**Kick-off: compact air cylinder with a pivoting rear mount**

Our customer builds clamping stations for a large car manufacturer. Its contract is renewed every year, so the cylinder must fit existing stations without rework and be resealed on site. We need a compact double-acting air cylinder with a rear clevis, 20,000 a year.

**Work**
- Stroke 20 mm, +1/0, ending in a firm, repeatable position both ways.
- At 0.6 MPa: move a 1,310 N load outward and pull back with 1,000 N.
- Payload 95 kg along the rod, in the station's own guides, at up to 127 mm/s. Light tools run at up to 500 mm/s. The station's exhaust throttles limit the energy at the stops to 0.77 J.
- Hold 1.0 MPa supply pressure.

**Room, retracted**
- 85 mm wide, 110 mm high with air connections, 160 mm from the back of the pivot to the rod tip.
- At most 1.7 kg; fitters hold it overhead.

**What it meets**
- Rear: a bracket tongue 22 mm wide, rounded to 15 mm radius about a 12.7 mm pin. It swings 45° each way and gets no lubrication in service.
- Rod: the customer's M18 × 1.5 female end, at least 12 mm engaged, secured by a lock nut.
- Front: four M10 threads on a 60 mm square, at least 15 mm deep, for station plates. Nothing fixed may stand proud of this face except the rod and its nut.
- Air: quarter-inch tube, pushed in by hand, both lines on the same side.
- Position: the station's magnetic switches, either 4 mm round-groove types or types held by M3 square nuts. Both must fit on the left and right flanks.

**Surroundings and service**
- Indoors, 5 to 60 °C, filtered air without a lubricator.
- The piston, rod and front seals must be replaceable with hand tools, with the rear mount left in place.

The designer's answer:

**The load and the bolt square fix the bore**

The outward load of 1,310 N at 0.6 MPa comes first. A 50 mm bore gives π/4 × 50² × 0.6 = 1,178 N, which is too little. A 63 mm bore gives 1,870 N, so the load takes 70% and the rest covers friction and acceleration. An 80 mm bore can't fit: its radius is 40 mm, while the M10 threads on the 60 mm square come within 42.4 − 5 = 37.4 mm of the axis.

A 20 mm rod leaves 2,803 mm², or 1,682 N, for the return. At 1.0 MPa the push is 3,117 N.

**The end stops feel more than the air**

At 127 mm/s, 95 kg carries ½ × 95 × 0.127² = 0.77 J. At 500 mm/s the same energy allows 6.2 kg in all, or about 5.8 kg of tool. Full payload and full speed never act together.

Rubber bumpers would soften the stop, but they creep and the end position would drift. I let metal meet metal and size for the blow. I estimate the path from rod tip to pivot pin at 60 kN/mm, still to be measured. Energy and push together then give 1,870 + √(1,870² + 2 × 770 × 60,000) = 11.7 kN. The sums for collar, ring, rod thread and clevis use this load; the worst case, at the end, is 14.5 kN.

**A barrel that keeps its front corners free**

Tie rods between two covers would sit in the four corners where the station plates need their M10 threads. A bolted front cover has the same conflict. So the barrel is one aluminium block, 77 mm square and 66 mm long, with a collar held inside its mouth by a DIN 472 ring.

The ring groove is 68 mm across in a 65 mm seat. Its shoulder of 313 mm² sees 37 MPa from the blow, or about 40 MPa allowing for the ring's gap. The 4.5 mm lip ahead of it shears at 11,700 / (π × 68 × 4.5) = 12 MPa.

The rear could be closed by a second collar and ring. That needs about 12.8 mm for rim, groove and lip, against 7 mm for a solid wall, and adds a leak path. I bore the barrel blind. After the clevis recess the wall is 5.5 mm thick, and 1.0 MPa bends it to 0.75 × 32.15² / 5.5² = 26 MPa. The retracting blow is worse: I estimate 50 MPa, and 96 MPa in its 1 mm corner, to be tested. At 1.0 MPa, with the load's weight added, the corner sees about 115 MPa, or 58 ± 58, where 6063-T6 endures about ±52. It needs a larger radius.

**Air must reach both faces, and the seal must get in uncut**

Each port has a 4 mm drilling into the bore. At 500 mm/s the air in it moves at 3,117 × 0.5 / 12.6 = 124 m/s, well below sonic speed.

Both drillings open into reliefs 64.3 mm across. The seal stands at 64.0 mm on its piston, so it passes the front drilling untouched, and a 20° ramp then closes it to 63 mm. In service it crosses neither drilling. The piston's tail is stepped to 60 mm and the collar's nose to 59 mm, so air always has a way round.

The piston stops on raised rings of 47 mm mean diameter. Two 5 mm holes break each ring. If the rear ring sealed against the wall, only the area outside 50 mm, 37% of the face, would have air at the start. The same holes take a pin spanner.

**A short guide, because the load has its own**

The rod runs in a bronze bush 10 mm long, and the piston on an acetal wear ring. At full stroke the ring's middle is 22.7 mm behind the bush's front edge. With 0.08 mm of play at the ring and 0.05 mm at the bush, the ring touches at a tilt of about 0.003, before the rod cocks in the bush at 0.005.

This suits guided loads only. A side force of 100 N at the extended tip acts 60.8 mm ahead of the bush and puts about 370 N on it.

**Rod, piston and collar under the blow**

The rod is C45 steel, ground, hard chromed and polished. Its weakest section is the 10 mm undercut between the pilot and the M12 × 1.25 thread: 11,700 / 78.5 = 149 MPa. The stud engages 12.5 mm in the 6061 piston. Tightening to 25 N·m gives about 25 / (0.2 × 0.012) = 10.4 kN of preload, less than the full blow, so the thread is also locked with compound. That doesn't keep the joint closed: 14.5 kN takes 35 N·m, so the torque must rise.

The collar carries the blow from the piston's ring out to the retaining ring. Four diagonal webs, 5 mm wide, stiffen its 4.5 mm floor and blend into boss and rim with 3 mm radii. I estimate 129 MPa at the boss end of the webs, to be tested.

**The swinging end**

The clevis is ductile iron, with two ears 10.85 mm thick. At the eye each ear keeps about 128 mm², so half the blow gives about 46 MPa. The gap is 22.3 mm for the 22 mm tongue. The pin lies 30 mm behind the barrel, and the tongue clears the ledge left between the ears by 5 mm.

A pin running straight in iron would need grease. Two stock oil-filled bronze bushes carry it instead, at 3,117 / 2 / (12.7 × 12.7) = 10 MPa.

Four M10 × 25 screws hold the clevis. Its plate alone would give them 7.5 mm of stretch, so the rear threads start 2.5 mm deep. That makes 10 mm of stretch and 15 mm of engagement. At 25 N·m each clamps with about 12.5 kN, against 2.9 kN from the blow, before any prying.

**Shapes that suit 20,000 a year**

- **Barrel:** a 6063 extrusion. The die gives eight switch grooves, three nut rails and the port rib at no extra machining. It is sawn, bored, drilled, tapped, honed and hard anodised.
- **Collar:** forged in 6061-T6 with drafted pockets, then pierced. Rim, bush seat and seal groove are turned in one chucking, so they run true.
- **Clevis:** sand cast with its ears up, then milled, with both eyes reamed in line.
- **Piston and rod:** turned from bar.
- **Wear ring:** injection moulded and split.

**Hoses, switches and bought parts**

There is no wiring. A split magnet ring in the piston trips the station's switches through the aluminium. Bushes, seals, magnet, retaining ring, screws, nut and two push-in fittings are bought.

The ports are parallel quarter-inch pipe threads for short fittings that seal on the rib. Under the front port only 0.8 mm remains above the collar seat, so its depth can't grow.

**Assembly and resealing**

The O-ring and piston go on the rod, then seal, wear ring and magnet. The greased piston slides in from the front. The collar follows with its bush, rod seal and gasket, over a thimble that covers the rod's thread and flats; then the retaining ring snaps in. The bushed clevis is screwed on, and fittings and nut come last.

To reseal, the fitter removes the rod end, nut, any station plate and the retaining ring, and draws everything out forwards. The clevis stays on.

**Check against the brief**

- **Stroke 20 +1/0, firm ends:** met, 20.3 mm between metal stops, or 20.45 mm once the collar has taken up the retaining ring's 0.15 mm of play in its groove.
- **1,310 N out, 1,000 N back:** met on theoretical force, 1,870 and 1,682 N; seal friction to be tested.
- **95 kg at 127 mm/s, 500 mm/s light, 0.77 J:** not yet met for unlimited life. The worst case, 1.0 MPa with the load moving downward, brings the collar's webs to about two thirds of yield but past their fatigue strength, as worked out below, and the barrel's rear corner past its own. Deeper webs, a larger corner radius and more torque on the rod's thread are needed, then tests under repeated blows.
- **1.0 MPa:** to be proof tested. The rear fitting is rated at exactly 1.0 MPa, without margin.
- **Room:** met, 77 × 98.2 × 143.5 mm against 85 × 110 × 160.
- **Mass:** about 1.45 kg estimated, to be weighed. Barrel and collar are about 0.45 kg of this; in steel they would add some 0.9 kg and break the limit.
- **Bracket, pin and swing:** the tongue fits, 22 mm in 22.3 mm. At 45° the rear fitting and screw heads reach 18 mm behind the pin; the customer must say whether the bracket's base lies farther back. Pivot wear without lubrication is to be tested.
- **Rod end:** met, 14 mm of thread ahead of the nut, 12.8 mm without the chamfer, against 12.
- **Front threads:** met, 18 mm deep against 15.
- **Flush front face:** met. Air pressure moves the collar forward by the ring's play, so a flush boss would stand up to 0.15 mm proud and station plates would need clearance over it. The boss therefore ends 0.5 mm short of the face, which keeps it 0.35 mm below with the collar forward. The wall ahead of the rod seal is about 1.9 mm thick.
- **Air tube:** met, both fittings on top.
- **Switches:** both types fit on both flanks, in 4.4 mm grooves and in rails 5.9 mm wide inside for the 5.5 mm nuts; switching is to be tested.
- **5 to 60 °C, dry air:** nitrile seals greased for life; life to be tested.
- **Resealing:** met for the piston seal, rod seal and front gasket. The O-ring between rod and piston sits behind locking compound; its replacement isn't shown and needs a grade that hand tools can break.
- **20,000 a year:** met by the choice of processes; not costed.

The blow is my main trade-off. With 0.77 J at 1.0 MPa instead of 0.6 it rises to 13.2 kN, and the webs to about 146 MPa. A 95 kg load moving downward adds its weight and makes 12.8 kN even at 0.6 MPa. At 1.0 MPa the same load makes 3,117 + 932 + √(4,049² + 2 × 770 × 60,000) = 14.5 kN and about 160 MPa. The throttles limit only the energy, so the collar has to stand this. A die casting in A380 would be cheaper, but it yields at about 160 MPa, and a broken collar could let the load fall. Wider webs and a thicker floor would also stiffen the stop, which raises the blow. So I have the collar forged in 6061-T6, which yields at 240 MPa or more and is no stiffer than the casting. Repeated, though, 160 MPa is 80 ± 80, and the forging endures only about 97 × (1 − 80/260) = ±67 MPa. Unlimited life is missed: the webs must be deepened and the blow worked out again. The 160 MPa still rests on an estimated stiffness, so the webs must be tested under repeated blows at 1.0 MPa with the load moving downward.

design.py (build123d, millimetres) builds the pieces and their assembly, and ends with product, the parts list, where each made piece names the folder of its shop programs. Its other words: bodies: what moves as one, the first standing still; joins: how the copies of a body hold; joints: a tree, each at 0 in the pose drawn; flexible: thin and springy; stops: copies that meet at the end of a range; order: each copy with the way it comes from, and how far; show: about six seconds of the product at work; part_of: the larger machine; yearly: how many are made in a year; spec: the ratings, loads, sizes and flows of such a product; drives: what moves each axis; tools: tool points with their payload.

FILE: design.py
"""Compact double-acting air cylinder, bore 63, stroke 20, with a magnetic piston and a rear double clevis.

Pieces on the bore are built along their own z, which points to the rod end. Stations along the tube (PISTON_AT, RING_AT and so on) count from its rear face, those within a piece (ROD_SEAL_AT and so on) from the piece itself.
"""
import math

from build123d import *


BORE, STROKE = 63, 20
TRAVEL = STROKE + 0.3                           # between the stops: the stroke is sold as 20 +1/0
LEAD_IN, EDGE = 0.5, 0.3                        # chamfers
SEAL_LEAD, SHORT_LEAD = 20, 30                  # degrees: the first wherever a seal is pushed in, the second on the piston's tail

# Tube profile
TUBE_L, SQUARE, WAIST = 66, 77, 70.6            # length, over the lobes, over the flats between them
BOLT_PITCH, LOBE_CHAMFER = 60, 4.3
RIB_W, RIB_H = 19, 7
SLOT_X, SLOT_MOUTH = 19.3, 3.5                  # grooves for 4 mm round-groove switches
SLOT_D, SLOT_SINK = 4.4, 3                      # their round bottoms
RAIL_ROOT, RAIL_TOP, RAIL_MOUTH, RAIL_WALL = 8.8, 8, 4.4, 1.2       # rails for an M3 square nut
PROFILE_R = 0.4
AXIS_H = SQUARE / 2
RIB_TOP = SQUARE / 2 + RIB_H

# Tube, machined
BOLT_D, BOLT_LEAD, BOLT_THREAD = 10, 1.5, 18    # M10 at both ends
BOLT_CORE, BOLT_DEPTH = BOLT_D - BOLT_LEAD, BOLT_THREAD + 1.5 * BOLT_LEAD      # the tap's lead runs on past the full thread
BOLT_FREE_D, BOLT_FREE_L, BOLT_FREE_POINT = 10.5, 2.5, 140      # the rear threads start behind a counterbore, so the clevis screws stretch over a full diameter
PORT_D, PORT_LEAD, PORT_CORE = 13.157, 1.337, 11.5      # Rc 1/4 (ISO 7), cut parallel at its gauge diameter as Rp 1/4
PORT_THREAD, PORT_DEPTH, PORT_DRILLING = 10.1, 12.2, 4  # as deep as the wall allows; a wrenched R 1/4 male enters 9.7
PORT_MOUTH = 13.3                               # a small countersink leaves the rib flat for gasket fittings
REAR_PORT_AT, FRONT_PORT_AT = 10, TUBE_L - 15
WALL_T, WALL_R = 7, 1                           # the rear wall is one with the tube
RECESS_D, RECESS_H = 57, 1.5                    # for the clevis pilot
RELIEF_D = 64.3                                 # wider than the free piston seal: both drillings end in a relief
REAR_RELIEF_TO, FRONT_RELIEF_AT = REAR_PORT_AT + 1, FRONT_PORT_AT - 2.5
COLLAR_SEAT, SEAT_PLAY, NOSE_L = 65, 0.08, 6.2  # the play comes off the collar
RING_GROOVE, RING_GROOVE_W, RING_T, RING_LIP = 68, 2.65, 2.5, 4.5       # DIN 472, 65 x 2.5, with its edge margin
PISTON_L = 19.7
PISTON_AT = WALL_T
COLLAR_AT = PISTON_AT + PISTON_L + TRAVEL
RIM_AT = COLLAR_AT + NOSE_L
RING_AT = TUBE_L - RING_LIP - RING_GROOVE_W
RIM_L = RING_AT - RIM_AT
STEP_D = COLLAR_SEAT - 2 * LEAD_IN              # the collar's lead-in starts here and stops on a 45 degree step

# Static O-rings: bore, cord, groove width, groove depth from the mating bore
GASKET = (62, 1.5, 2, 1.2)
PILOT_RING = (11.5, 1.5, 2, 1.2)

# Collar
NOSE_D, BOSS_D, BOSS_EDGE = 59, 35, 1
BOSS_SINK = 0.5                                 # air moves the collar forward by the ring's play, and the boss must stay below the tube's face
COLLAR_L = TUBE_L - COLLAR_AT - BOSS_SINK       # the boss centres nothing
GASKET_GROOVE_AT = NOSE_L + 1.3
POCKET_D, FLOOR_T, POCKET_R = 53, 4.5, 3
WEB_T, WEB_SINK, WEB_EDGE = 5, 3, 1             # the piston's knock stretches the webs' crests, so they blend into boss and rim
BOSS_DRAFT, POCKET_DRAFT, DIE_STOCK = 2, 3, 0.5
BUSH_SEAT, BUSH_L, BUSH_STOP_D, BUSH_STOP_L = 23, 10, 21, 2     # wrapped bush, ISO 3547
BUSH_PRESS, MOUTH_D = 0.05, 23.4                # the bush drops through the mouth and is pressed only into its seat
BUSH_WALL = 1.5                                 # the seat closes the bush to a bore of 20.00 to 20.02
ROD_SEAL_D, ROD_SEAL_L, ROD_SEAL_AT, ROD_SEAL_W = 28, 4, 12.5, 4.15

# Piston; grooves are (start, width, bottom diameter)
PISTON_D, PISTON_TAIL_D, PISTON_TAIL_L = 62.2, 60, 3.5
STOP_D, STOP_W, STOP_H = 47, 3, 0.5             # ring lands that meet rear wall and collar near their rims; mean diameter
SPANNER_D, SPANNER_DEPTH = 5, 4                 # two holes in each land take a pin spanner and let the air across it
MAGNET_GROOVE, MAGNET_W, MAGNET_GAP = (2, 3.15, 54), 3, 1
WEAR_GROOVE = (6.5, 5, 60)                      # behind the seal, as far from the rod bush as the rear drilling allows
WEAR_PLAY, WEAR_END_PLAY, WEAR_GAP = 0.08, 0.2, 3       # the ring meets the bore before the rod can cock in its bush
SEAL_GROOVE, SEAL_SQUEEZE = (13, 3.15, 55), 0.5

# Rod
ROD_D, ROD_PLAY = 20, 0.1                       # the chrome takes half of the play
ROD_OUT, END_D, END_LEAD, END_L, END_THREAD = 33.5, 18, 1.5, 28.5, 26      # M18 x 1.5
FLATS, FLATS_L = 17, 4.5
PILOT_D, PILOT_L, PILOT_PLAY, PILOT_GROOVE_AT = 14, 4.2, 0.05, 1.1
STUD_D, STUD_LEAD, STUD_RELIEF = 12, 1.25, 2    # M12 x 1.25
STUD_UNDER, END_UNDER = 2, 2.3                  # undercuts at the DIN 76 diameters
STUD_L = PISTON_L - 2 * STOP_H                  # flush with the piston's rear face
PILOT_SEAT_L, PILOT_LEAD_L = PILOT_L + 0.5, 0.9
ROD_AT = PISTON_AT + PISTON_L - STOP_H          # the shoulder on the piston
JOURNAL_L = TUBE_L + ROD_OUT - END_L - ROD_AT
NUT_FLATS, NUT_T = 27, 11
NUT_AT = TUBE_L + ROD_OUT - END_THREAD + 1

# Clevis
PLATE_T, PLATE_R, PLATE_EDGE = 7.5, 1.2, 0.6
SPIGOT_D, SPIGOT_H, SPIGOT_EDGE = RECESS_D - 0.15, 1.2, 0.3         # the pilot in the tube's recess
PIVOT_OUT, EAR_R, EAR_GAP, EAR_SPAN = 30, 14, 22.3, 44
EAR_EDGE, EAR_ROOT, LEDGE_H = 4, 3, 2.5         # cast radii; milling of the ears stops at the ledge
CAST_DRAFT, CAST_STOCK = 1.2, 1.5
CLEARANCE_D = 11
SCREW_L, HEAD_D, HEAD_H, KEY, KEY_DEPTH = 25, 16, 10, 8, 5.5    # ISO 4762
KNURLS, KNURL_DEPTH, KNURL_AT, KNURL_L = 60, 0.1, 2, 6.8
SCREW_TURNS = (25, 20, 35, 28)

# Pivot bushes, a stock size: 1/2 x 5/8 x 1/2 inch with a 7/8 x 3/32 flange
PIN_D, EYE_D, PIVOT_PRESS = 12.7, 15.875, 0.06
PIVOT_D = PIN_D + 0.08                          # the press closes the bore by 0.05
PIVOT_L, FLANGE_D, FLANGE_T, PIVOT_EDGE = 12.7, 22.2, 2.4, 0.3

# Push-in fittings for 1/4 inch tube; heights count from the rib
TUBE_BORE, FITTING_WAY, FITTING_THREAD = 6.5, 4.6, 6.5
TUBE_STOP, CARTRIDGE_D, CARTRIDGE_FLOOR, GRIPPER_AT = -2.5, 9.8, 1.5, 6.1
TUBE_CORD, TUBE_SEAL_ROOM, GRIPPER_T = 2, 2.2, 0.25
SLEEVE_D, SLEEVE_FOOT = 8.2, 6.4
REAR_HEX, REAR_HEX_TOP, REAR_NECK_D, REAR_BODY_TOP = 14, 7.6, 13, 8.8
GUIDE_D, GUIDE_TOP, BUTTON_D, BUTTON_T, FITTING_H = 12.2, 10.5, 11.6, 1.8, 14.2
FRONT_HEX, FRONT_HEX_TOP, FRONT_BODY_D, FRONT_BODY_TOP = 12, 7.4, 11.8, 11.4
FRONT_LIP_D, FRONT_LIP_H = 10.2, 1.6            # the body's lip is crimped on the guide
WASHER_D, WASHER_T, SKIRT_TOP = 15.4, 0.8, 2.6
RUBBER_FREE, PTFE_FREE = 0.92, 0.9              # the two gaskets before they are squeezed
STUD_NECK_D, STUD_NECK_L = 11.2, 1.3            # the undercut that keeps the rear gasket captive
CORE_BORE, CORE_D, CORE_T = 11.4, 15, 0.4       # the rear gasket's steel core

# Ratings. Top speed and payload are the two ends of one load-speed line and never act together: the series has no bumpers,
# and the machine's exhaust throttles keep 0.5 m v^2 under STOP_JOULES, which is 95 kg to 127 mm/s or 5.8 kg at 500 mm/s.
RATED_BAR, WORKING_BAR = 10, 6
TOP_SPEED, PAYLOAD_KG, STOP_JOULES = 500, 95, 0.77
PAYLOAD_SPEED = int(1000 * math.sqrt(2 * STOP_JOULES / PAYLOAD_KG))     # mm/s
PUSH_PER_BAR = math.pi / 4 * BORE ** 2 / 10     # N
PUSH = WORKING_BAR * PUSH_PER_BAR
STOP_STIFFNESS = 60000                          # N/mm from the rod's tip through collar, ring, tube and clevis to the pin; an estimate
STOP_BLOW = PUSH + math.sqrt(PUSH ** 2 + 2000 * STOP_JOULES * STOP_STIFFNESS)       # N
BOTTOM = (Align.CENTER, Align.CENTER, Align.MIN)
TOP = (Align.CENTER, Align.CENTER, Align.MAX)


def slope(degrees):
    return math.tan(math.radians(degrees))


def half_section(*corners):
    """The face to revolve about z, from (diameter, z) corners."""
    with BuildSketch(Plane.XZ) as section:
        with BuildLine():
            Polyline(*[(d / 2, z) for d, z in corners], close=True)
        make_face()
    return section.sketch


def band(inner, outer, start, width):
    """The half section of a plain ring or groove."""
    return half_section((inner, start), (outer, start), (outer, start + width), (inner, start + width))


def rim(part, diameter, z):
    """The circular edges of that diameter at that height."""
    return part.edges().filter_by(GeomType.CIRCLE).filter_by(lambda e: abs(2 * e.radius - diameter) < 1e-3 and abs(e.arc_center.Z - z) < 1e-3)


def lobed_square():
    """Corners of the outline that tube and clevis share: a square with an octagonal lobe round each bolt."""
    outer = SQUARE / 2 - LOBE_CHAMFER
    inner = BOLT_PITCH - outer
    foot = inner - (SQUARE - WAIST) / 2
    side = [(outer, SQUARE / 2), (inner, SQUARE / 2), (foot, WAIST / 2)]
    side += [(-x, y) for x, y in reversed(side)]
    return [Vector(*corner).rotate(Axis.Z, angle) for angle in (0, 90, 180, 270) for corner in side]


def tube_profile():
    """The extruded section, without its bore; the port rib points to +y."""
    rail_h = (SQUARE - WAIST) / 2
    lean = (RAIL_ROOT - RAIL_TOP) / 2 / rail_h
    under_lip = rail_h - RAIL_WALL
    lip = [(RAIL_ROOT / 2, 0), (RAIL_TOP / 2, rail_h), (RAIL_MOUTH / 2, rail_h), (RAIL_MOUTH / 2, under_lip),
           (RAIL_ROOT / 2 - RAIL_WALL - lean * under_lip, under_lip), (RAIL_ROOT / 2 - RAIL_WALL, 0)]
    with BuildSketch() as rail:
        Polygon(*[(x, WAIST / 2 + y) for x, y in lip], align=None)
        fillet(rail.vertices().group_by(Axis.Y)[-1], PROFILE_R)
        mirror(about=Plane.YZ)
    with BuildSketch() as slots:
        with Locations((-SLOT_X, WAIST / 2 - SLOT_SINK), (SLOT_X, WAIST / 2 - SLOT_SINK)):
            Circle(SLOT_D / 2)
            Rectangle(SLOT_MOUTH, SLOT_SINK, align=(Align.CENTER, Align.MIN))
    with BuildSketch() as profile:
        Polygon(*lobed_square(), align=None)
        Rectangle(RIB_W, RIB_TOP, align=(Align.CENTER, Align.MIN))
        fillet(profile.vertices(), PROFILE_R)
        with PolarLocations(0, 4):
            add(slots.sketch, mode=Mode.SUBTRACT)
        with PolarLocations(0, 3, start_angle=90, angular_range=270):
            add(rail.sketch)
    return profile.sketch


def tube_recess():
    """(diameter, z) corners of the recess in the rear face, from its mouth to its floor."""
    return [(RECESS_D + 2 * EDGE, 0), (RECESS_D, EDGE), (RECESS_D, RECESS_H)]


def collar_seat():
    """(diameter, z) corners from the front mouth to the front relief; the groove's inner edge is ramped for the gasket that crosses it."""
    wide, ramp = COLLAR_SEAT + 2 * LEAD_IN, LEAD_IN / slope(SEAL_LEAD)
    return [(wide, TUBE_L), (COLLAR_SEAT, TUBE_L - ramp), (COLLAR_SEAT, RING_AT + RING_GROOVE_W), (wide, RING_AT), (COLLAR_SEAT, RING_AT - ramp),
            (COLLAR_SEAT, RIM_AT + LEAD_IN), (RELIEF_D, RIM_AT + (RELIEF_D - STEP_D) / 2)]


def running_bore(bore=BORE):
    """(diameter, z) corners from the front relief to the rear one: the honed length between two ramps."""
    ramp = (RELIEF_D - bore) / 2 / slope(SEAL_LEAD)
    return [(RELIEF_D, FRONT_RELIEF_AT), (bore, FRONT_RELIEF_AT - ramp), (bore, REAR_RELIEF_TO + ramp), (RELIEF_D, REAR_RELIEF_TO)]


def make_tube():
    with BuildPart() as tube:
        extrude(tube_profile(), TUBE_L)
        revolve(half_section((0, TUBE_L), *collar_seat(), *running_bore(), (RELIEF_D, WALL_T), (0, WALL_T)), Axis.Z, mode=Mode.SUBTRACT)
        fillet(rim(tube, RELIEF_D, WALL_T), WALL_R)
        revolve(band(BORE, RING_GROOVE, RING_AT, RING_GROOVE_W), Axis.Z, mode=Mode.SUBTRACT)
        revolve(half_section((0, 0), *tube_recess(), (0, RECESS_H)), Axis.Z, mode=Mode.SUBTRACT)
        for end in (Plane.XY.offset(TUBE_L), Plane(origin=(0, 0, 0), z_dir=(0, 0, -1))):
            with Locations(end), GridLocations(BOLT_PITCH, BOLT_PITCH, 2, 2):
                CounterSinkHole(BOLT_D / 2, BOLT_D / 2 + LEAD_IN, BOLT_DEPTH, 90)
        with Locations(Plane(origin=(0, 0, BOLT_FREE_L), z_dir=(0, 0, -1))), GridLocations(BOLT_PITCH, BOLT_PITCH, 2, 2):
            CounterSinkHole(BOLT_CORE / 2, BOLT_FREE_D / 2, BOLT_DEPTH, BOLT_FREE_POINT)
        with GridLocations(BOLT_PITCH, BOLT_PITCH, 2, 2):
            Cylinder(BOLT_CORE / 2, TUBE_L, align=BOTTOM, mode=Mode.SUBTRACT)
        for station in (REAR_PORT_AT, FRONT_PORT_AT):
            with Locations(Plane(origin=(0, RIB_TOP, station), z_dir=(0, 1, 0))):
                CounterSinkHole(PORT_D / 2, PORT_MOUTH / 2, PORT_THREAD, 90)
                Cylinder(PORT_CORE / 2, PORT_DEPTH, align=TOP, mode=Mode.SUBTRACT)
                Cylinder(PORT_DRILLING / 2, RIB_TOP, align=TOP, mode=Mode.SUBTRACT)
    return tube.part


def collar_forging():
    """The collar as it leaves the forging die, pierced and parted at the foot of its rim: a cup round the boss, with four diagonal webs."""
    face, web_top = NOSE_L + RIM_L + DIE_STOCK, NOSE_L + RIM_L - WEB_SINK
    nose, outer, core = NOSE_D + 2 * DIE_STOCK, COLLAR_SEAT + 2 * DIE_STOCK, BUSH_STOP_D - 2 * DIE_STOCK
    parting, step = NOSE_L - DIE_STOCK, BUSH_STOP_L + DIE_STOCK
    outside, inside = 2 * slope(BOSS_DRAFT), 2 * slope(POCKET_DRAFT)      # change of diameter a millimetre
    pocket_foot, boss_foot = POCKET_D - (face - FLOOR_T) * inside, BOSS_D + (COLLAR_L - FLOOR_T) * outside
    mouth = BUSH_SEAT - DIE_STOCK
    web_foot = WEB_T + (web_top - FLOOR_T) * inside
    with BuildPart() as forging:
        revolve(half_section((core, -DIE_STOCK), (nose, -DIE_STOCK), (nose + NOSE_L * outside, parting), (outer + RIM_L * outside, parting), (outer, face),
                             (POCKET_D, face), (pocket_foot, FLOOR_T), (boss_foot, FLOOR_T), (BOSS_D, COLLAR_L), (mouth, COLLAR_L),
                             (mouth - (COLLAR_L - step) * outside, step)), Axis.Z)
        fillet(rim(forging, BOSS_D, COLLAR_L) + rim(forging, nose + NOSE_L * outside, parting), BOSS_EDGE)
        for angle in range(45, 360, 90):
            with BuildSketch(Plane.XZ.rotated((0, 0, angle)).offset(BOSS_D / 2 - 1)):
                Polygon((-web_foot / 2, FLOOR_T), (web_foot / 2, FLOOR_T), (WEB_T / 2, web_top), (-WEB_T / 2, web_top), align=None)
            extrude(amount=(POCKET_D - BOSS_D) / 2 + 2)
        fillet(forging.edges().filter_by(GeomType.LINE).filter_by_position(Axis.Z, web_top - 0.1, web_top + 0.1), WEB_EDGE)
        in_pockets = forging.edges().filter_by(lambda e: BOSS_D < 2 * math.hypot((e @ 0.5).X, (e @ 0.5).Y) < POCKET_D)
        corners = in_pockets.filter_by(lambda e: e.bounding_box().min.Z < FLOOR_T + 0.1 and e.bounding_box().max.Z < web_top)
        fillet(corners, POCKET_R)       # the upright corners run on over the crests
    return forging.part


def collar_bore():
    """(diameter, z) corners of the collar's bore from the inner face outward, without the seal groove."""
    return [(BUSH_STOP_D, 0), (BUSH_STOP_D, BUSH_STOP_L), (BUSH_SEAT, BUSH_STOP_L), (BUSH_SEAT, ROD_SEAL_AT - LEAD_IN), (MOUTH_D, ROD_SEAL_AT),
            (MOUTH_D, COLLAR_L - LEAD_IN), (MOUTH_D + 2 * LEAD_IN, COLLAR_L)]


def collar_outside():
    """(diameter, z) corners of what is turned on nose and rim, without the gasket's groove."""
    d, face = COLLAR_SEAT - SEAT_PLAY, NOSE_L + RIM_L
    return [(NOSE_D - 2 * LEAD_IN, 0), (NOSE_D, LEAD_IN), (NOSE_D, NOSE_L), (STEP_D, NOSE_L), (d, NOSE_L + (d - STEP_D) / 2),
            (d, face - EDGE), (d - 2 * EDGE, face), (POCKET_D - 1, face)]


def make_collar():
    _, _, width, depth = GASKET
    forging = collar_forging()
    with BuildPart() as collar:
        add(forging)
        revolve(half_section(*collar_outside(), (POCKET_D - 1, COLLAR_L + 1), (MOUTH_D + 2 * LEAD_IN, COLLAR_L + 1), *reversed(collar_bore())), Axis.Z, mode=Mode.INTERSECT)
        revolve(band(COLLAR_SEAT - 2 * depth, COLLAR_SEAT, GASKET_GROOVE_AT, width), Axis.Z, mode=Mode.SUBTRACT)
        revolve(band(0, ROD_SEAL_D, ROD_SEAL_AT, ROD_SEAL_W), Axis.Z, mode=Mode.SUBTRACT)
    return collar.part


def piston_outside():
    """(diameter, z) corners from the rear land to the front land, without the grooves."""
    land, front = STOP_D + STOP_W, PISTON_L - STOP_H
    return [(land, 0), (land + 2 * STOP_H, STOP_H), (PISTON_TAIL_D - 2 * EDGE, STOP_H), (PISTON_TAIL_D, STOP_H + EDGE),
            (PISTON_TAIL_D, PISTON_TAIL_L), (PISTON_D, PISTON_TAIL_L + (PISTON_D - PISTON_TAIL_D) / 2 / slope(SHORT_LEAD)),
            (PISTON_D, front - EDGE / slope(SEAL_LEAD)), (PISTON_D - 2 * EDGE, front), (land + 2 * STOP_H, front), (land, PISTON_L)]


def piston_inside():
    """(diameter, z) corners from the front land to the rear land: the face for the rod's shoulder, the pilot's seat, the thread, the rear face."""
    land, front = STOP_D - STOP_W, PISTON_L - STOP_H
    seat = front - PILOT_SEAT_L
    return [(land, PISTON_L), (land - 2 * STOP_H, front), (PILOT_D + 2 * PILOT_LEAD_L * slope(SEAL_LEAD), front), (PILOT_D, front - PILOT_LEAD_L),
            (PILOT_D, seat), (STUD_D, seat), (STUD_D, STOP_H), (land - 2 * STOP_H, STOP_H), (land, 0)]


def make_piston():
    with BuildPart() as piston:
        revolve(half_section(*piston_outside(), *piston_inside()), Axis.Z)
        for start, width, bottom in (MAGNET_GROOVE, SEAL_GROOVE, WEAR_GROOVE):
            revolve(band(bottom, BORE, start, width), Axis.Z, mode=Mode.SUBTRACT)
        with Locations((0, 0, 0), (0, 0, PISTON_L - SPANNER_DEPTH)), GridLocations(STOP_D, 0, 2, 1):
            Cylinder(SPANNER_D / 2, SPANNER_DEPTH, align=BOTTOM, mode=Mode.SUBTRACT)
    return piston.part


def rod_stud(journal=ROD_D - ROD_PLAY):
    """(diameter, z) corners from the stud's tip to the journal, without the grooves; z = 0 is the shoulder."""
    pilot = PILOT_D - PILOT_PLAY
    return [(STUD_D - 1.6, -STUD_L), (STUD_D, 0.8 - STUD_L), (STUD_D, -PILOT_L), (pilot - 2 * EDGE, -PILOT_L), (pilot, EDGE - PILOT_L),
            (pilot, 0), (ROD_D - 2 * EDGE, 0), (journal, (journal - ROD_D) / 2 + EDGE)]


def rod_end(journal=ROD_D - ROD_PLAY):
    """(diameter, z) corners from the journal to the rod's tip, without the undercut."""
    tip, ramp = JOURNAL_L + END_L, (journal - ROD_D + 1) / 2 / slope(SEAL_LEAD)
    return [(journal, JOURNAL_L - ramp), (ROD_D - 1, JOURNAL_L), (END_D, JOURNAL_L), (END_D, tip - 1.2), (END_D - 2.4, tip)]


def make_rod():
    _, _, width, depth = PILOT_RING
    with BuildPart() as rod:
        revolve(half_section((0, -STUD_L), *rod_stud(), *rod_end(), (0, JOURNAL_L + END_L)), Axis.Z)
        revolve(band(STUD_D - STUD_UNDER, ROD_D, -PILOT_L - STUD_RELIEF, STUD_RELIEF), Axis.Z, mode=Mode.SUBTRACT)
        revolve(band(PILOT_D - 2 * depth, ROD_D, PILOT_GROOVE_AT - PILOT_L, width), Axis.Z, mode=Mode.SUBTRACT)
        revolve(band(END_D - END_UNDER, ROD_D, JOURNAL_L, END_L - END_THREAD), Axis.Z, mode=Mode.SUBTRACT)
        with Locations((0, 0, JOURNAL_L)), PolarLocations(FLATS / 2, 2):
            Box(ROD_D, ROD_D, FLATS_L, align=(Align.MIN, Align.CENTER, Align.MAX), mode=Mode.SUBTRACT)
    return rod.part


def make_wear_ring():
    """A split band that hugs its groove and carries the piston in the bore."""
    _, width, bottom = WEAR_GROOVE
    with BuildPart() as ring:
        revolve(band(bottom, BORE - WEAR_PLAY, 0, width - WEAR_END_PLAY), Axis.Z)
        Box(WEAR_GAP, BORE, width, align=(Align.CENTER, Align.MIN, Align.MIN), mode=Mode.SUBTRACT)
    return ring.part


def clevis_casting():
    """The clevis as it leaves the sand, with stock on its base and its ears; z = 0 is the mounting face."""
    draft = math.radians(CAST_DRAFT)
    touch = (EAR_R * math.cos(draft), PIVOT_OUT + EAR_R * math.sin(draft))
    foot = touch[0] + (touch[1] - PLATE_T) * slope(CAST_DRAFT)
    inner, outer = EAR_GAP / 2 - CAST_STOCK, EAR_SPAN / 2 + CAST_STOCK
    lean, over = PIVOT_OUT * slope(CAST_DRAFT), 2 * PIVOT_OUT
    with BuildPart() as ear:
        with BuildSketch(Plane.YZ):
            with BuildLine():
                Polyline(touch, (foot, PLATE_T), (-foot, PLATE_T), (-touch[0], touch[1]))
                ThreePointArc((-touch[0], touch[1]), (0, PIVOT_OUT + EAR_R), touch)
            make_face()
        extrude(amount=SQUARE / 2, dir=(1, 0, 0))
        with BuildSketch(Plane.XZ):
            Polygon((inner - lean, 0), (outer + lean, 0), (outer - lean, over), (inner + lean, over), align=None)
        extrude(amount=SQUARE / 2, both=True, mode=Mode.INTERSECT)
        flanks = ear.faces().sort_by(Axis.X)
        fillet([e for face in (flanks[0], flanks[-1]) for e in face.edges() if e.center().Z > PLATE_T + 1], EAR_EDGE)
    with BuildPart() as casting:
        with BuildSketch(Plane.XY.offset(-CAST_STOCK)):
            Polygon(*lobed_square(), align=None)
        extrude(amount=PLATE_T + CAST_STOCK, taper=CAST_DRAFT)
        fillet(casting.edges().group_by(Axis.Z)[1], PLATE_R)
        fillet(casting.edges().group_by(Axis.Z)[-1], PLATE_EDGE)
        with PolarLocations(0, 2):
            add(ear.part)
        plate = casting.faces().filter_by(Plane.XY).sort_by(Axis.Z)[-1]
        fillet([e for wire in plate.inner_wires() for e in wire.edges()], EAR_ROOT)
        with Locations((0, 0, -CAST_STOCK)):
            Cone(SPIGOT_D / 2 + CAST_STOCK, SPIGOT_D / 2 + CAST_STOCK + SPIGOT_H / 2, SPIGOT_H, align=TOP)
    return casting.part


def make_clevis():
    casting = clevis_casting()
    with BuildPart() as clevis:
        add(casting)
        split(bisect_by=Plane.XY, keep=Keep.TOP)
        Cylinder(SPIGOT_D / 2, SPIGOT_H, align=TOP)
        chamfer(rim(clevis, SPIGOT_D, -SPIGOT_H), SPIGOT_EDGE)
        with Locations((0, 0, PLATE_T + LEDGE_H)):
            Box(EAR_GAP, SQUARE, SQUARE, align=BOTTOM, mode=Mode.SUBTRACT)
            with PolarLocations(EAR_SPAN / 2, 2):
                Box(SQUARE, SQUARE, SQUARE, align=(Align.MIN, Align.CENTER, Align.MIN), mode=Mode.SUBTRACT)
        with Locations((0, 0, PLATE_T)), GridLocations(BOLT_PITCH, BOLT_PITCH, 2, 2):
            Hole(CLEARANCE_D / 2)
        for side in (1, -1):
            with Locations(Plane(origin=(side * EAR_SPAN / 2, 0, PIVOT_OUT), z_dir=(side, 0, 0))):
                CounterSinkHole(EYE_D / 2, EYE_D / 2 + LEAD_IN, EAR_SPAN / 2, 90)
    return clevis.part


def make_pivot_bush():
    """Oil-filled sintered bronze; z = 0 is the flange's outer face."""
    seat = EYE_D + PIVOT_PRESS
    with BuildPart() as bush:
        revolve(band(PIVOT_D, FLANGE_D, 0, FLANGE_T), Axis.Z)
        revolve(band(PIVOT_D, seat, 0, PIVOT_L), Axis.Z)
        chamfer(rim(bush, FLANGE_D, 0) + rim(bush, PIVOT_D, 0) + rim(bush, PIVOT_D, PIVOT_L) + rim(bush, seat, PIVOT_L), PIVOT_EDGE)
    return bush.part


def make_screw():
    """Socket cap screw with a straight knurl on its head."""
    with BuildPart() as screw:
        Cylinder(HEAD_D / 2, HEAD_H, align=BOTTOM)
        fillet(rim(screw, HEAD_D, HEAD_H), 1)
        chamfer(rim(screw, HEAD_D, 0), EDGE)
        Cylinder(BOLT_D / 2, SCREW_L, align=TOP)
        chamfer(rim(screw, BOLT_D, -SCREW_L), 0.6)
        with BuildSketch(Plane.XY.offset(HEAD_H)):
            RegularPolygon(KEY / 2, 6, major_radius=False)
        extrude(amount=-KEY_DEPTH, mode=Mode.SUBTRACT)
        revolve(half_section((0, HEAD_H), (KEY + 1.4, HEAD_H), (KEY - 0.2, HEAD_H - LEAD_IN), (0, HEAD_H - LEAD_IN)), Axis.Z, mode=Mode.SUBTRACT)
        with BuildSketch(Plane.XY.offset(KNURL_AT)):
            Circle(HEAD_D)
            Polygon(*[Vector(HEAD_D / 2 - 0.02 - KNURL_DEPTH * (k % 2), 0).rotate(Axis.Z, 180 * k / KNURLS) for k in range(2 * KNURLS)], align=None, mode=Mode.SUBTRACT)
        extrude(amount=KNURL_L, mode=Mode.SUBTRACT)
    return screw.part


def hexagon_crown(flats, start, end, foot=None):
    """The half section that chamfers the corners of a hexagon at 30 degrees; foot is the diameter that stays flat underneath."""
    corners, top = flats / math.cos(math.radians(30)) + 0.2, flats - 0.4
    foot = foot or top
    return half_section((0, start), (foot, start), (corners, start + (corners - foot) / 2 * slope(30)),
                        (corners, end - (corners - top) / 2 * slope(30)), (top, end), (0, end))


def make_rod_nut():
    with BuildPart() as nut:
        with BuildSketch():
            RegularPolygon(NUT_FLATS / 2, 6, major_radius=False)
            Circle(END_D / 2, mode=Mode.SUBTRACT)
        extrude(amount=NUT_T)
        revolve(hexagon_crown(NUT_FLATS, 0, NUT_T), Axis.Z, mode=Mode.INTERSECT)
        chamfer(rim(nut, END_D, 0) + rim(nut, END_D, NUT_T), LEAD_IN)
    return nut.part


def make_retaining_ring():
    """DIN 472 as it sits in its groove."""
    back, ends, lug, gap, eye = 5.8, 3.2, 7.6, 14, 3
    with BuildPart() as ring:
        with BuildSketch():
            Circle(RING_GROOVE / 2)
            with Locations((0, (ends - back) / 2)):
                Circle((RING_GROOVE - back - ends) / 2, mode=Mode.SUBTRACT)
            with PolarLocations(RING_GROOVE / 2 - lug / 2 - 1.2, 2, start_angle=250, angular_range=80):
                RectangleRounded(lug, lug - 1, 2)
                Circle(eye / 2, mode=Mode.SUBTRACT)
            Rectangle(gap, RING_GROOVE, align=(Align.CENTER, Align.MAX), mode=Mode.SUBTRACT)
        extrude(amount=RING_T)
    return ring.part


def make_o_ring(bore, cord, *_):
    with BuildPart() as ring:
        Torus((bore + cord) / 2, cord / 2)
    return ring.part


def make_rod_bush():
    """Drawn free: pressing takes as much off its bore as off its outside."""
    outer = BUSH_SEAT + BUSH_PRESS
    with BuildPart() as bush:
        revolve(band(outer - 2 * BUSH_WALL, outer, 0, BUSH_L), Axis.Z)
        chamfer(bush.edges().filter_by(GeomType.CIRCLE), EDGE)
    return bush.part


def make_rod_seal():
    """U-cup, drawn free: two lips face the pressure and a wiper lip faces out."""
    w, squeeze = ROD_SEAL_L, 0.6
    with BuildPart() as seal:
        revolve(half_section((ROD_D + 0.8, 0), (ROD_D + 2, 0), (ROD_D + 3.4, 2), (ROD_SEAL_D - 3.4, 2), (ROD_SEAL_D - 2, 0), (ROD_SEAL_D - 0.6, 0),
                             (ROD_SEAL_D + squeeze, 0.6), (ROD_SEAL_D, 2.4), (ROD_SEAL_D, w), (BUSH_SEAT - 0.4, w), (ROD_D + 1.2, w + 1.8),
                             (ROD_D - squeeze / 2, w + 1.8), (ROD_D + 0.6, w - 0.8), (ROD_D - squeeze, 0.6)), Axis.Z)
    return seal.part


def make_piston_seal():
    """Double-acting seal, drawn free: a bead in the groove, a waist, and a bead on the bore."""
    _, width, bottom = SEAL_GROOVE
    inner, outer, bead = (bottom - SEAL_SQUEEZE) / 2, (BORE + SEAL_SQUEEZE) / 2, width - 0.45
    with BuildPart() as seal:
        with BuildSketch(Plane.XZ):
            with Locations((inner + bead / 2, 0), (outer - bead / 2, 0)):
                Circle(bead / 2)
        revolve(axis=Axis.Z)
    return seal.part


def make_magnet():
    """A split ring: it opens over the piston's tail and closes in its groove, which is deeper than the gap to the bore."""
    with BuildPart() as magnet:
        revolve(band(MAGNET_GROOVE[2], PISTON_TAIL_D, 0, MAGNET_W), Axis.Z)
        Box(MAGNET_GAP, BORE, MAGNET_W, align=(Align.CENTER, Align.MIN, Align.MIN), mode=Mode.SUBTRACT)
    return magnet.part


def fitting_bore(top):
    """The half section of a fitting's inside: air way, tube stop and the seat of its cartridge."""
    return half_section((0, -FITTING_THREAD), (FITTING_WAY, -FITTING_THREAD), (FITTING_WAY, TUBE_STOP), (TUBE_BORE, TUBE_STOP),
                        (TUBE_BORE, CARTRIDGE_FLOOR), (CARTRIDGE_D, CARTRIDGE_FLOOR), (CARTRIDGE_D, top), (0, top))


def fitting_stud():
    return half_section((0, -FITTING_THREAD), (PORT_D - 1.6, -FITTING_THREAD), (PORT_D, 0.8 - FITTING_THREAD), (PORT_D, WASHER_T), (0, WASHER_T))


def make_rear_fitting():
    """The hexagon's underside is flat from the stud's neck out to the gasket's rim."""
    with BuildPart() as body:
        with BuildSketch(Plane.XY.offset(WASHER_T)):
            RegularPolygon(REAR_HEX / 2, 6, major_radius=False)
        extrude(amount=REAR_HEX_TOP - WASHER_T)
        revolve(hexagon_crown(REAR_HEX, WASHER_T, REAR_HEX_TOP, WASHER_D), Axis.Z, mode=Mode.INTERSECT)
        revolve(band(0, REAR_NECK_D, REAR_HEX_TOP, REAR_BODY_TOP - REAR_HEX_TOP), Axis.Z)
        fillet(rim(body, REAR_NECK_D, REAR_BODY_TOP), EDGE)
        revolve(fitting_stud(), Axis.Z)
        revolve(band(STUD_NECK_D, PORT_D, WASHER_T - STUD_NECK_L, STUD_NECK_L), Axis.Z, mode=Mode.SUBTRACT)
        revolve(fitting_bore(REAR_BODY_TOP), Axis.Z, mode=Mode.SUBTRACT)
    return body.part


def make_front_fitting():
    with BuildPart() as body:
        with BuildSketch(Plane.XY.offset(SKIRT_TOP)):
            RegularPolygon(FRONT_HEX / 2, 6, major_radius=False)
        extrude(amount=FRONT_HEX_TOP - SKIRT_TOP)
        revolve(hexagon_crown(FRONT_HEX, WASHER_T, FRONT_HEX_TOP), Axis.Z, mode=Mode.INTERSECT)
        revolve(band(0, WASHER_D, WASHER_T, SKIRT_TOP - WASHER_T), Axis.Z)
        revolve(half_section((0, SKIRT_TOP), (FRONT_BODY_D, SKIRT_TOP), (FRONT_BODY_D, FRONT_BODY_TOP - FRONT_LIP_H),
                             (FRONT_LIP_D, FRONT_BODY_TOP), (0, FRONT_BODY_TOP)), Axis.Z)
        fillet(rim(body, WASHER_D, SKIRT_TOP), 0.5)
        revolve(fitting_stud(), Axis.Z)
        revolve(fitting_bore(FRONT_BODY_TOP), Axis.Z, mode=Mode.SUBTRACT)
    return body.part


def make_fitting_washer(bore, thickness):
    """The gasket under a fitting's shoulder, drawn free; the thread draws it down on the rib."""
    with BuildPart() as washer:
        revolve(band(bore, WASHER_D, (WASHER_T - thickness) / 2, thickness), Axis.Z)
        fillet(washer.edges().filter_by(GeomType.CIRCLE).group_by(SortBy.RADIUS)[-1], EDGE)
    return washer.part


def make_gasket_core():
    """Spreads the hexagon's clamp over the rib and holds the rubber against the air"""
    with BuildPart() as core:
        revolve(band(CORE_BORE, CORE_D, (WASHER_T - CORE_T) / 2, CORE_T), Axis.Z)
    return core.part


def make_rear_gasket():
    """A skin of nitrile, vulcanised to both faces and the rim of its core."""
    washer, core = make_fitting_washer(CORE_BORE, RUBBER_FREE), make_gasket_core()
    with BuildPart() as gasket:
        add(washer)
        add(core, mode=Mode.SUBTRACT)
    return gasket.part


def make_tube_seal():
    """Grips the air tube below the gripper"""
    with BuildPart() as seal:
        with Locations((0, 0, CARTRIDGE_FLOOR + TUBE_SEAL_ROOM / 2)):
            Torus((CARTRIDGE_D + TUBE_BORE) / 4, TUBE_CORD / 2)
    return seal.part


def make_support_ring():
    """Shuts the tube seal in and carries the gripper"""
    foot, top = CARTRIDGE_FLOOR + TUBE_SEAL_ROOM, GRIPPER_AT - GRIPPER_T
    with BuildPart() as ring:
        revolve(half_section((TUBE_BORE + 0.2, foot), (CARTRIDGE_D, foot), (CARTRIDGE_D, top), (SLEEVE_D + 0.8, top), (SLEEVE_D + 0.4, foot + 0.4), (TUBE_BORE + 0.2, foot + 0.4)), Axis.Z)
    return ring.part


def make_gripper():
    """A dished ring whose eight teeth bite the air tube"""
    t, bite, tip = GRIPPER_T, TUBE_BORE - 0.5, GRIPPER_AT - 1.5
    with BuildPart() as gripper:
        revolve(half_section((CARTRIDGE_D, GRIPPER_AT), (SLEEVE_D + 0.4, GRIPPER_AT), (bite, tip + t), (bite, tip - 0.1), (SLEEVE_D + 0.6, GRIPPER_AT - t), (CARTRIDGE_D, GRIPPER_AT - t)), Axis.Z)
        with PolarLocations(0, 8):
            Box(SLEEVE_D / 2, 0.5, FITTING_H, align=(Align.MIN, Align.CENTER, Align.MIN), mode=Mode.SUBTRACT)
    return gripper.part


def make_guide(top, head=None):
    """Holds the gripper down and the release sleeve in; the rear one has a head that shows above the brass."""
    with BuildPart() as guide:
        revolve(band(SLEEVE_D + 0.1, CARTRIDGE_D, GRIPPER_AT, top - GRIPPER_AT), Axis.Z)
        revolve(band(0, SLEEVE_D + 0.7, GRIPPER_AT, 1.6), Axis.Z, mode=Mode.SUBTRACT)
        if head:
            revolve(band(SLEEVE_D + 0.1, GUIDE_D, top, head - top), Axis.Z)
            fillet(rim(guide, GUIDE_D, head), 0.3)
    return guide.part


def make_release_sleeve():
    """Pressed down, its nose spreads the gripper's teeth."""
    under = FITTING_H - BUTTON_T
    with BuildPart() as sleeve:
        revolve(half_section((TUBE_BORE, SLEEVE_FOOT - 1), (TUBE_BORE + 0.4, SLEEVE_FOOT - 1), (SLEEVE_D, SLEEVE_FOOT), (SLEEVE_D + 0.6, GRIPPER_AT + 1.6), (SLEEVE_D, GRIPPER_AT + 1.6),
                             (SLEEVE_D, under), (BUTTON_D, under), (BUTTON_D, FITTING_H), (TUBE_BORE, FITTING_H)), Axis.Z)
        fillet(rim(sleeve, BUTTON_D, FITTING_H) + rim(sleeve, BUTTON_D, under) + rim(sleeve, TUBE_BORE, FITTING_H), 0.4)
    return sleeve.part


def on_bore(station, turn=0):
    """A place on the cylinder's axis: z toward the rod end, y up."""
    return Location(Plane(origin=(0, station, AXIS_H), x_dir=(-1, 0, 0), z_dir=(0, 1, 0))) * Rot(0, 0, turn)


def middle(groove):
    return groove[0] + groove[1] / 2

if __name__ == "__main__":
    clevis_place = Location(Plane(origin=(0, 0, AXIS_H), x_dir=(1, 0, 0), z_dir=(0, -1, 0)))
    screw_places = [clevis_place * spot * Pos(0, 0, PLATE_T) * Rot(0, 0, turn)
                    for spot, turn in zip(GridLocations(BOLT_PITCH, BOLT_PITCH, 2, 2).locations, SCREW_TURNS)]
    bush_places = [Location(Plane(origin=(side * (EAR_SPAN / 2 + FLANGE_T), -PIVOT_OUT, AXIS_H), z_dir=(-side, 0, 0))) for side in (1, -1)]
    rear_port = Pos(0, REAR_PORT_AT, AXIS_H + RIB_TOP) * Rot(0, 0, 30)
    front_port = Pos(0, FRONT_PORT_AT, AXIS_H + RIB_TOP)
    screw, pivot_bush = make_screw(), make_pivot_bush()

    assembly = Compound(children=[
        on_bore(0) * make_tube(),  # Tube-1
        on_bore(COLLAR_AT) * make_collar(),  # Collar-1
        on_bore(COLLAR_AT + GASKET_GROOVE_AT + GASKET[2] / 2) * make_o_ring(*GASKET),  # Tube gasket-1
        on_bore(COLLAR_AT + BUSH_STOP_L) * make_rod_bush(),  # Rod bush-1
        on_bore(COLLAR_AT + ROD_SEAL_AT + ROD_SEAL_W - ROD_SEAL_L) * make_rod_seal(),  # Rod seal-1
        on_bore(RING_AT, 90) * make_retaining_ring(),  # Retaining ring-1
        on_bore(PISTON_AT) * make_piston(),  # Piston-1
        on_bore(PISTON_AT + middle(MAGNET_GROOVE) - MAGNET_W / 2, 45) * make_magnet(),  # Magnet-1
        on_bore(PISTON_AT + middle(SEAL_GROOVE)) * make_piston_seal(),  # Piston seal-1
        on_bore(PISTON_AT + WEAR_GROOVE[0] + WEAR_END_PLAY / 2, 90) * make_wear_ring(),  # Wear ring-1
        on_bore(ROD_AT) * make_rod(),  # Rod-1
        on_bore(ROD_AT - PILOT_L + PILOT_GROOVE_AT + PILOT_RING[2] / 2) * make_o_ring(*PILOT_RING),  # Piston O-ring-1
        on_bore(NUT_AT) * make_rod_nut(),  # Rod nut-1
        clevis_place * make_clevis(),  # Clevis-1
        *[place * pivot_bush for place in bush_places],  # Pivot bush
        *[place * screw for place in screw_places],  # Clevis screw
        rear_port * make_rear_fitting(),  # Rear fitting-1
        rear_port * make_rear_gasket(),  # Rear fitting gasket-1
        rear_port * make_gasket_core(),  # Rear fitting gasket core-1
        rear_port * make_tube_seal(),  # Rear fitting seal-1
        rear_port * make_support_ring(),  # Rear fitting support-1
        rear_port * make_gripper(),  # Rear fitting gripper-1
        rear_port * make_guide(REAR_BODY_TOP, GUIDE_TOP),  # Rear fitting guide-1
        rear_port * make_release_sleeve(),  # Rear fitting button-1
        front_port * make_front_fitting(),  # Front fitting-1
        front_port * make_fitting_washer(PORT_D, PTFE_FREE),  # Front fitting gasket-1
        front_port * make_tube_seal(),  # Front fitting seal-1
        front_port * make_support_ring(),  # Front fitting support-1
        front_port * make_gripper(),  # Front fitting gripper-1
        front_port * make_guide(FRONT_BODY_TOP),  # Front fitting guide-1
        front_port * make_release_sleeve(),  # Front fitting sleeve-1
    ])


def thread(male, d, pitch, start, end):
    return {"male": male, "d": d, "pitch": pitch, "from": list(start), "to": list(end)}


def o_ring(size):
    return {"bought": f"ORING {size[0]}x{size[1]}", "material": "rubber NBR", "finish": "black rubber"}


REAR_UNIT = "push-in fitting, straight, 1/4 inch tube, short 1/4 pipe thread with captive steel-cored gasket, brass, 1.0 MPa"
FRONT_UNIT = "push-in fitting, straight, 1/4 inch tube, short 1/4 pipe thread with PTFE seal ring, all metal, 1.6 MPa"
REAR_PARTS = [f"Rear fitting{part}-1" for part in ("", " gasket", " gasket core", " seal", " support", " gripper", " guide", " button")]
FRONT_PARTS = [f"Front fitting{part}-1" for part in ("", " gasket", " seal", " support", " gripper", " guide", " sleeve")]
REAR_STUD, FRONT_STUD = ([thread(True, PORT_D, PORT_LEAD, (0, 0, start), (0, 0, -FITTING_THREAD))] for start in (WASHER_T - STUD_NECK_L, 0))
FORWARD, BACK, UP = [0, 1, 0], [0, -1, 0], [0, 0, 1]
ROD_TIP = [0, TUBE_L + ROD_OUT, AXIS_H]

product = {
    "name": "Compact air cylinder 63 x 20 with double clevis",
    "yearly": 20000,
    "pieces": {
        "Tube": {"folder": "tube", "material": "aluminium 6063-T6", "finish": "anodised aluminium"},
        "Collar": {"folder": "collar", "material": "aluminium 6061-T6", "finish": "#9a9d88 paint"},
        # The piston is screwed to the rod at 25 N m with locking compound, on a pilot that carries an O-ring.
        "Piston": {"folder": "piston", "material": "aluminium 6061-T6", "finish": "aluminium",
                   "threads": [thread(False, STUD_D, STUD_LEAD, (0, 0, STOP_H), (0, 0, PISTON_L - STOP_H - PILOT_SEAT_L))]},
        "Rod": {"folder": "rod", "material": "steel C45", "finish": "chrome",
                "threads": [thread(True, STUD_D, STUD_LEAD, (0, 0, -STUD_L), (0, 0, -PILOT_L - STUD_RELIEF)),
                            thread(True, END_D, END_LEAD, (0, 0, JOURNAL_L + END_L), (0, 0, JOURNAL_L + END_L - END_THREAD))]},
        "Wear ring": {"folder": "wear_ring", "material": "acetal (POM)", "finish": "white plastic", "flexible": True},
        "Clevis": {"folder": "clevis", "material": "ductile iron", "finish": "#9a9d88 paint"},
        "Pivot bush": {"bought": "oil-filled flanged plain bearing 1/2 x 5/8 x 1/2 inch, SAE 841", "material": "sintered bronze", "finish": "bronze"},
        # The screws are tightened to 25 N m with locking compound; the nut is sold loose on its thread and jams the user's rod end.
        "Clevis screw": {"bought": f"ISO4762 M{BOLT_D}x{SCREW_L}", "material": "steel", "finish": "nickel"},
        "Rod nut": {"bought": "thin hexagon nut M18x1.5, JIS B 1181 type 3", "material": "steel", "finish": "nickel",
                    "threads": [thread(False, END_D, END_LEAD, (0, 0, 0), (0, 0, NUT_T))]},
        "Retaining ring": {"bought": "internal circlip DIN 472 65 x 2.5", "material": "spring steel", "finish": "blackened steel", "flexible": True},
        "Rod bush": {"bought": "wrapped bronze plain bearing 20 x 23 x 10, ISO 3547", "material": "phosphor bronze", "finish": "bronze"},
        "Rod seal": {"bought": "pneumatic rod seal with wiper lip 20 x 28 x 4, NBR", "material": "rubber NBR", "finish": "black rubber"},
        "Piston seal": {"bought": "pneumatic double-acting piston seal 63 x 55 x 2.7, NBR", "material": "rubber NBR", "finish": "black rubber"},
        "Magnet": {"bought": "split rubber-bonded NdFeB magnet ring 60 x 54 x 3, magnetised axially", "material": "rubber NBR", "finish": "#3a2f2a plastic", "grams": 8},
        "Tube gasket": o_ring(GASKET),
        "Piston O-ring": o_ring(PILOT_RING),
        "Rear fitting": {"bought": REAR_UNIT, "material": "brass", "finish": "#6f5838 brass", "threads": REAR_STUD},
        "Rear fitting gasket": {"bought": REAR_UNIT, "material": "rubber NBR", "finish": "black rubber"},
        "Rear fitting gasket core": {"bought": REAR_UNIT, "material": "stainless steel 304", "finish": "stainless steel"},
        "Rear fitting seal": {"bought": REAR_UNIT, "material": "rubber NBR", "finish": "black rubber"},
        "Rear fitting support": {"bought": REAR_UNIT, "material": "brass", "finish": "brass"},
        "Rear fitting gripper": {"bought": REAR_UNIT, "material": "stainless steel 304", "finish": "stainless steel"},
        "Rear fitting guide": {"bought": REAR_UNIT, "material": "acetal (POM)", "finish": "#e85a40 plastic"},
        "Rear fitting button": {"bought": REAR_UNIT, "material": "acetal (POM)", "finish": "#ff7438 plastic"},
        "Front fitting": {"bought": FRONT_UNIT, "material": "brass", "finish": "nickel", "threads": FRONT_STUD},
        "Front fitting gasket": {"bought": FRONT_UNIT, "material": "PTFE", "finish": "#cfd6d2 plastic"},
        "Front fitting seal": {"bought": FRONT_UNIT, "material": "rubber NBR", "finish": "black rubber"},
        "Front fitting support": {"bought": FRONT_UNIT, "material": "brass", "finish": "brass"},
        "Front fitting gripper": {"bought": FRONT_UNIT, "material": "stainless steel 304", "finish": "stainless steel"},
        "Front fitting guide": {"bought": FRONT_UNIT, "material": "brass", "finish": "nickel"},
        "Front fitting sleeve": {"bought": FRONT_UNIT, "material": "brass", "finish": "nickel"},
    },
    # Nothing keys the rod: with piston and wear ring it turns freely, inside the piston seal, which clings to the bore.
    "bodies": {"barrel": ["Tube-1"],
               "piston rings": ["Piston seal-1"],
               "rod": ["Piston-1", "Magnet-1", "Wear ring-1", "Rod-1", "Piston O-ring-1", "Rod nut-1"]},
    "joins": [
        ["Piston-1", "Rod-1", "glue"],      # locking compound in the thread and on the pilot
        ["Rod bush-1", "Collar-1", "press"],
        ["Retaining ring-1", "Tube-1", "snap"],
        ["Pivot bush-1", "Clevis-1", "press"],
        ["Pivot bush-2", "Clevis-1", "press"],
    ],
    "joints": [{"name": "stroke", "type": "slide", "on": "barrel", "moves": "piston rings", "at": [0, TUBE_L, AXIS_H], "axis": FORWARD, "range": [0, TRAVEL]},
               {"name": "rod spin", "type": "hinge", "on": "piston rings", "moves": "rod", "at": [0, PISTON_AT + PISTON_L / 2, AXIS_H], "axis": FORWARD}],
    "stops": [{"joint": "stroke", "at": 0, "between": ["Piston-1", "Tube-1"]},
              {"joint": "stroke", "at": TRAVEL, "between": ["Piston-1", "Collar-1"]}],
    # Supply: air at 0.05 to 1.0 MPa from the machine's 5/2 valve; the rear port extends the rod, the front port retracts it.
    # There are no electrics: the magnet trips the machine's switches in the grooves or rails, and its dump valve is the stop.
    "drives": [{"joint": "stroke", "by": ["Tube-1", "Piston seal-1"], "rated": round(PUSH), "peak": round(RATED_BAR * PUSH_PER_BAR), "speed": TOP_SPEED, "brake": False}],
    # The payload is half the push at 0.6 MPa: it acts along the rod from guides of its own, and is throttled to PAYLOAD_SPEED
    "tools": [{"on": "Rod-1", "at": ROD_TIP, "payload_kg": PAYLOAD_KG}],
    # Bore, rod, seals and wear ring are greased for life with lithium soap grease. The piston seal passes ring groove and front drilling
    # untouched, and the ramp behind the relief closes it; a thimble covers thread and flats for the rod seal.
    "order": [
        {"put": ["Tube-1"]},
        {"group": "piston", "steps": [
            {"put": ["Rod-1"]},
            {"put": ["Piston O-ring-1"], "from": BACK, "travel": 25},
            {"put": ["Piston-1"], "from": BACK, "travel": 25},
            {"put": ["Piston seal-1"], "from": FORWARD, "travel": 85},
            {"put": ["Wear ring-1"], "from": BACK, "travel": 15},
            {"put": ["Magnet-1"], "from": BACK, "travel": 10}]},
        {"put": ["@piston"], "from": FORWARD, "travel": 65},
        {"group": "collar", "steps": [
            {"put": ["Collar-1"]},
            {"put": ["Rod bush-1"], "from": FORWARD, "travel": 25},
            {"put": ["Rod seal-1"], "from": FORWARD, "travel": 12},
            {"put": ["Tube gasket-1"], "from": BACK, "travel": 15}]},
        {"put": ["@collar"], "from": FORWARD, "travel": 58},
        {"put": ["Retaining ring-1"], "from": FORWARD, "travel": 45},
        {"group": "clevis", "steps": [
            {"put": ["Clevis-1"]},
            {"put": ["Pivot bush-1"], "from": [1, 0, 0], "travel": 30},
            {"put": ["Pivot bush-2"], "from": [-1, 0, 0], "travel": 30}]},
        {"put": ["@clevis"], "from": BACK, "travel": 10},
        {"put": [f"Clevis screw-{k}" for k in range(1, 5)], "from": BACK, "travel": 40},
        {"put": REAR_PARTS, "from": UP, "travel": 15},
        {"put": FRONT_PARTS, "from": UP, "travel": 15},
        {"put": ["Rod nut-1"], "from": FORWARD, "travel": 30},
    ],
    "show": [{"move": {"stroke": TRAVEL}, "seconds": 0.8}, {"move": {"stroke": 0}, "seconds": 0.8},
             {"move": {"stroke": TRAVEL}, "seconds": 0.8}, {"move": {"rod spin": 360}, "seconds": 1.6},
             {"move": {"stroke": 0}, "seconds": 0.8}, {"move": {"stroke": TRAVEL}, "seconds": 0.6}, {"move": {"stroke": 0}, "seconds": 0.6}],
    "part_of": "air-driven clamp or lever of a production machine",
    "spec": {
        "grams": 1450,
        "size": [SQUARE, PIVOT_OUT + EAR_R + TUBE_L + ROD_OUT, AXIS_H + RIB_TOP + FITTING_H],
        "duty": {"stop_joules": STOP_JOULES, "speed_with_payload": PAYLOAD_SPEED},
        "mates": [["Rod-1", "M18x1.5"], ["Tube-1", "M10"], ["Tube-1", f"holes {BOLT_PITCH}"]],
        "work": [{"drive": "stroke", "by": "fluid", "out": "stroke", "travel": STROKE, "newtons": 1310, "rated": round(PUSH)}],
        "loads": [{"in": "Tube-1", "bar": RATED_BAR}, {"on": "Rod-1", "newtons": round(RATED_BAR * PUSH_PER_BAR), "way": BACK, "at": ROD_TIP},
                  {"on": "Collar-1", "newtons": round(STOP_BLOW, -2), "way": FORWARD},
                  *[{"on": f"Pivot bush-{k}", "newtons": round(RATED_BAR * PUSH_PER_BAR / 2), "way": BACK} for k in (1, 2)]],
        "flows": [{"of": "air", "bar": RATED_BAR, "in": [0, REAR_PORT_AT, AXIS_H + RIB_TOP + 10], "out": [0, PISTON_AT + STROKE / 2, AXIS_H - BORE / 3], "open": {"stroke": STROKE}, "bore": 3},
                  {"of": "air", "bar": RATED_BAR, "in": [0, FRONT_PORT_AT, AXIS_H + RIB_TOP + 10], "out": [0, COLLAR_AT - STROKE / 2, AXIS_H - BORE / 3], "open": {"stroke": 0}, "bore": 3}],
    },
}
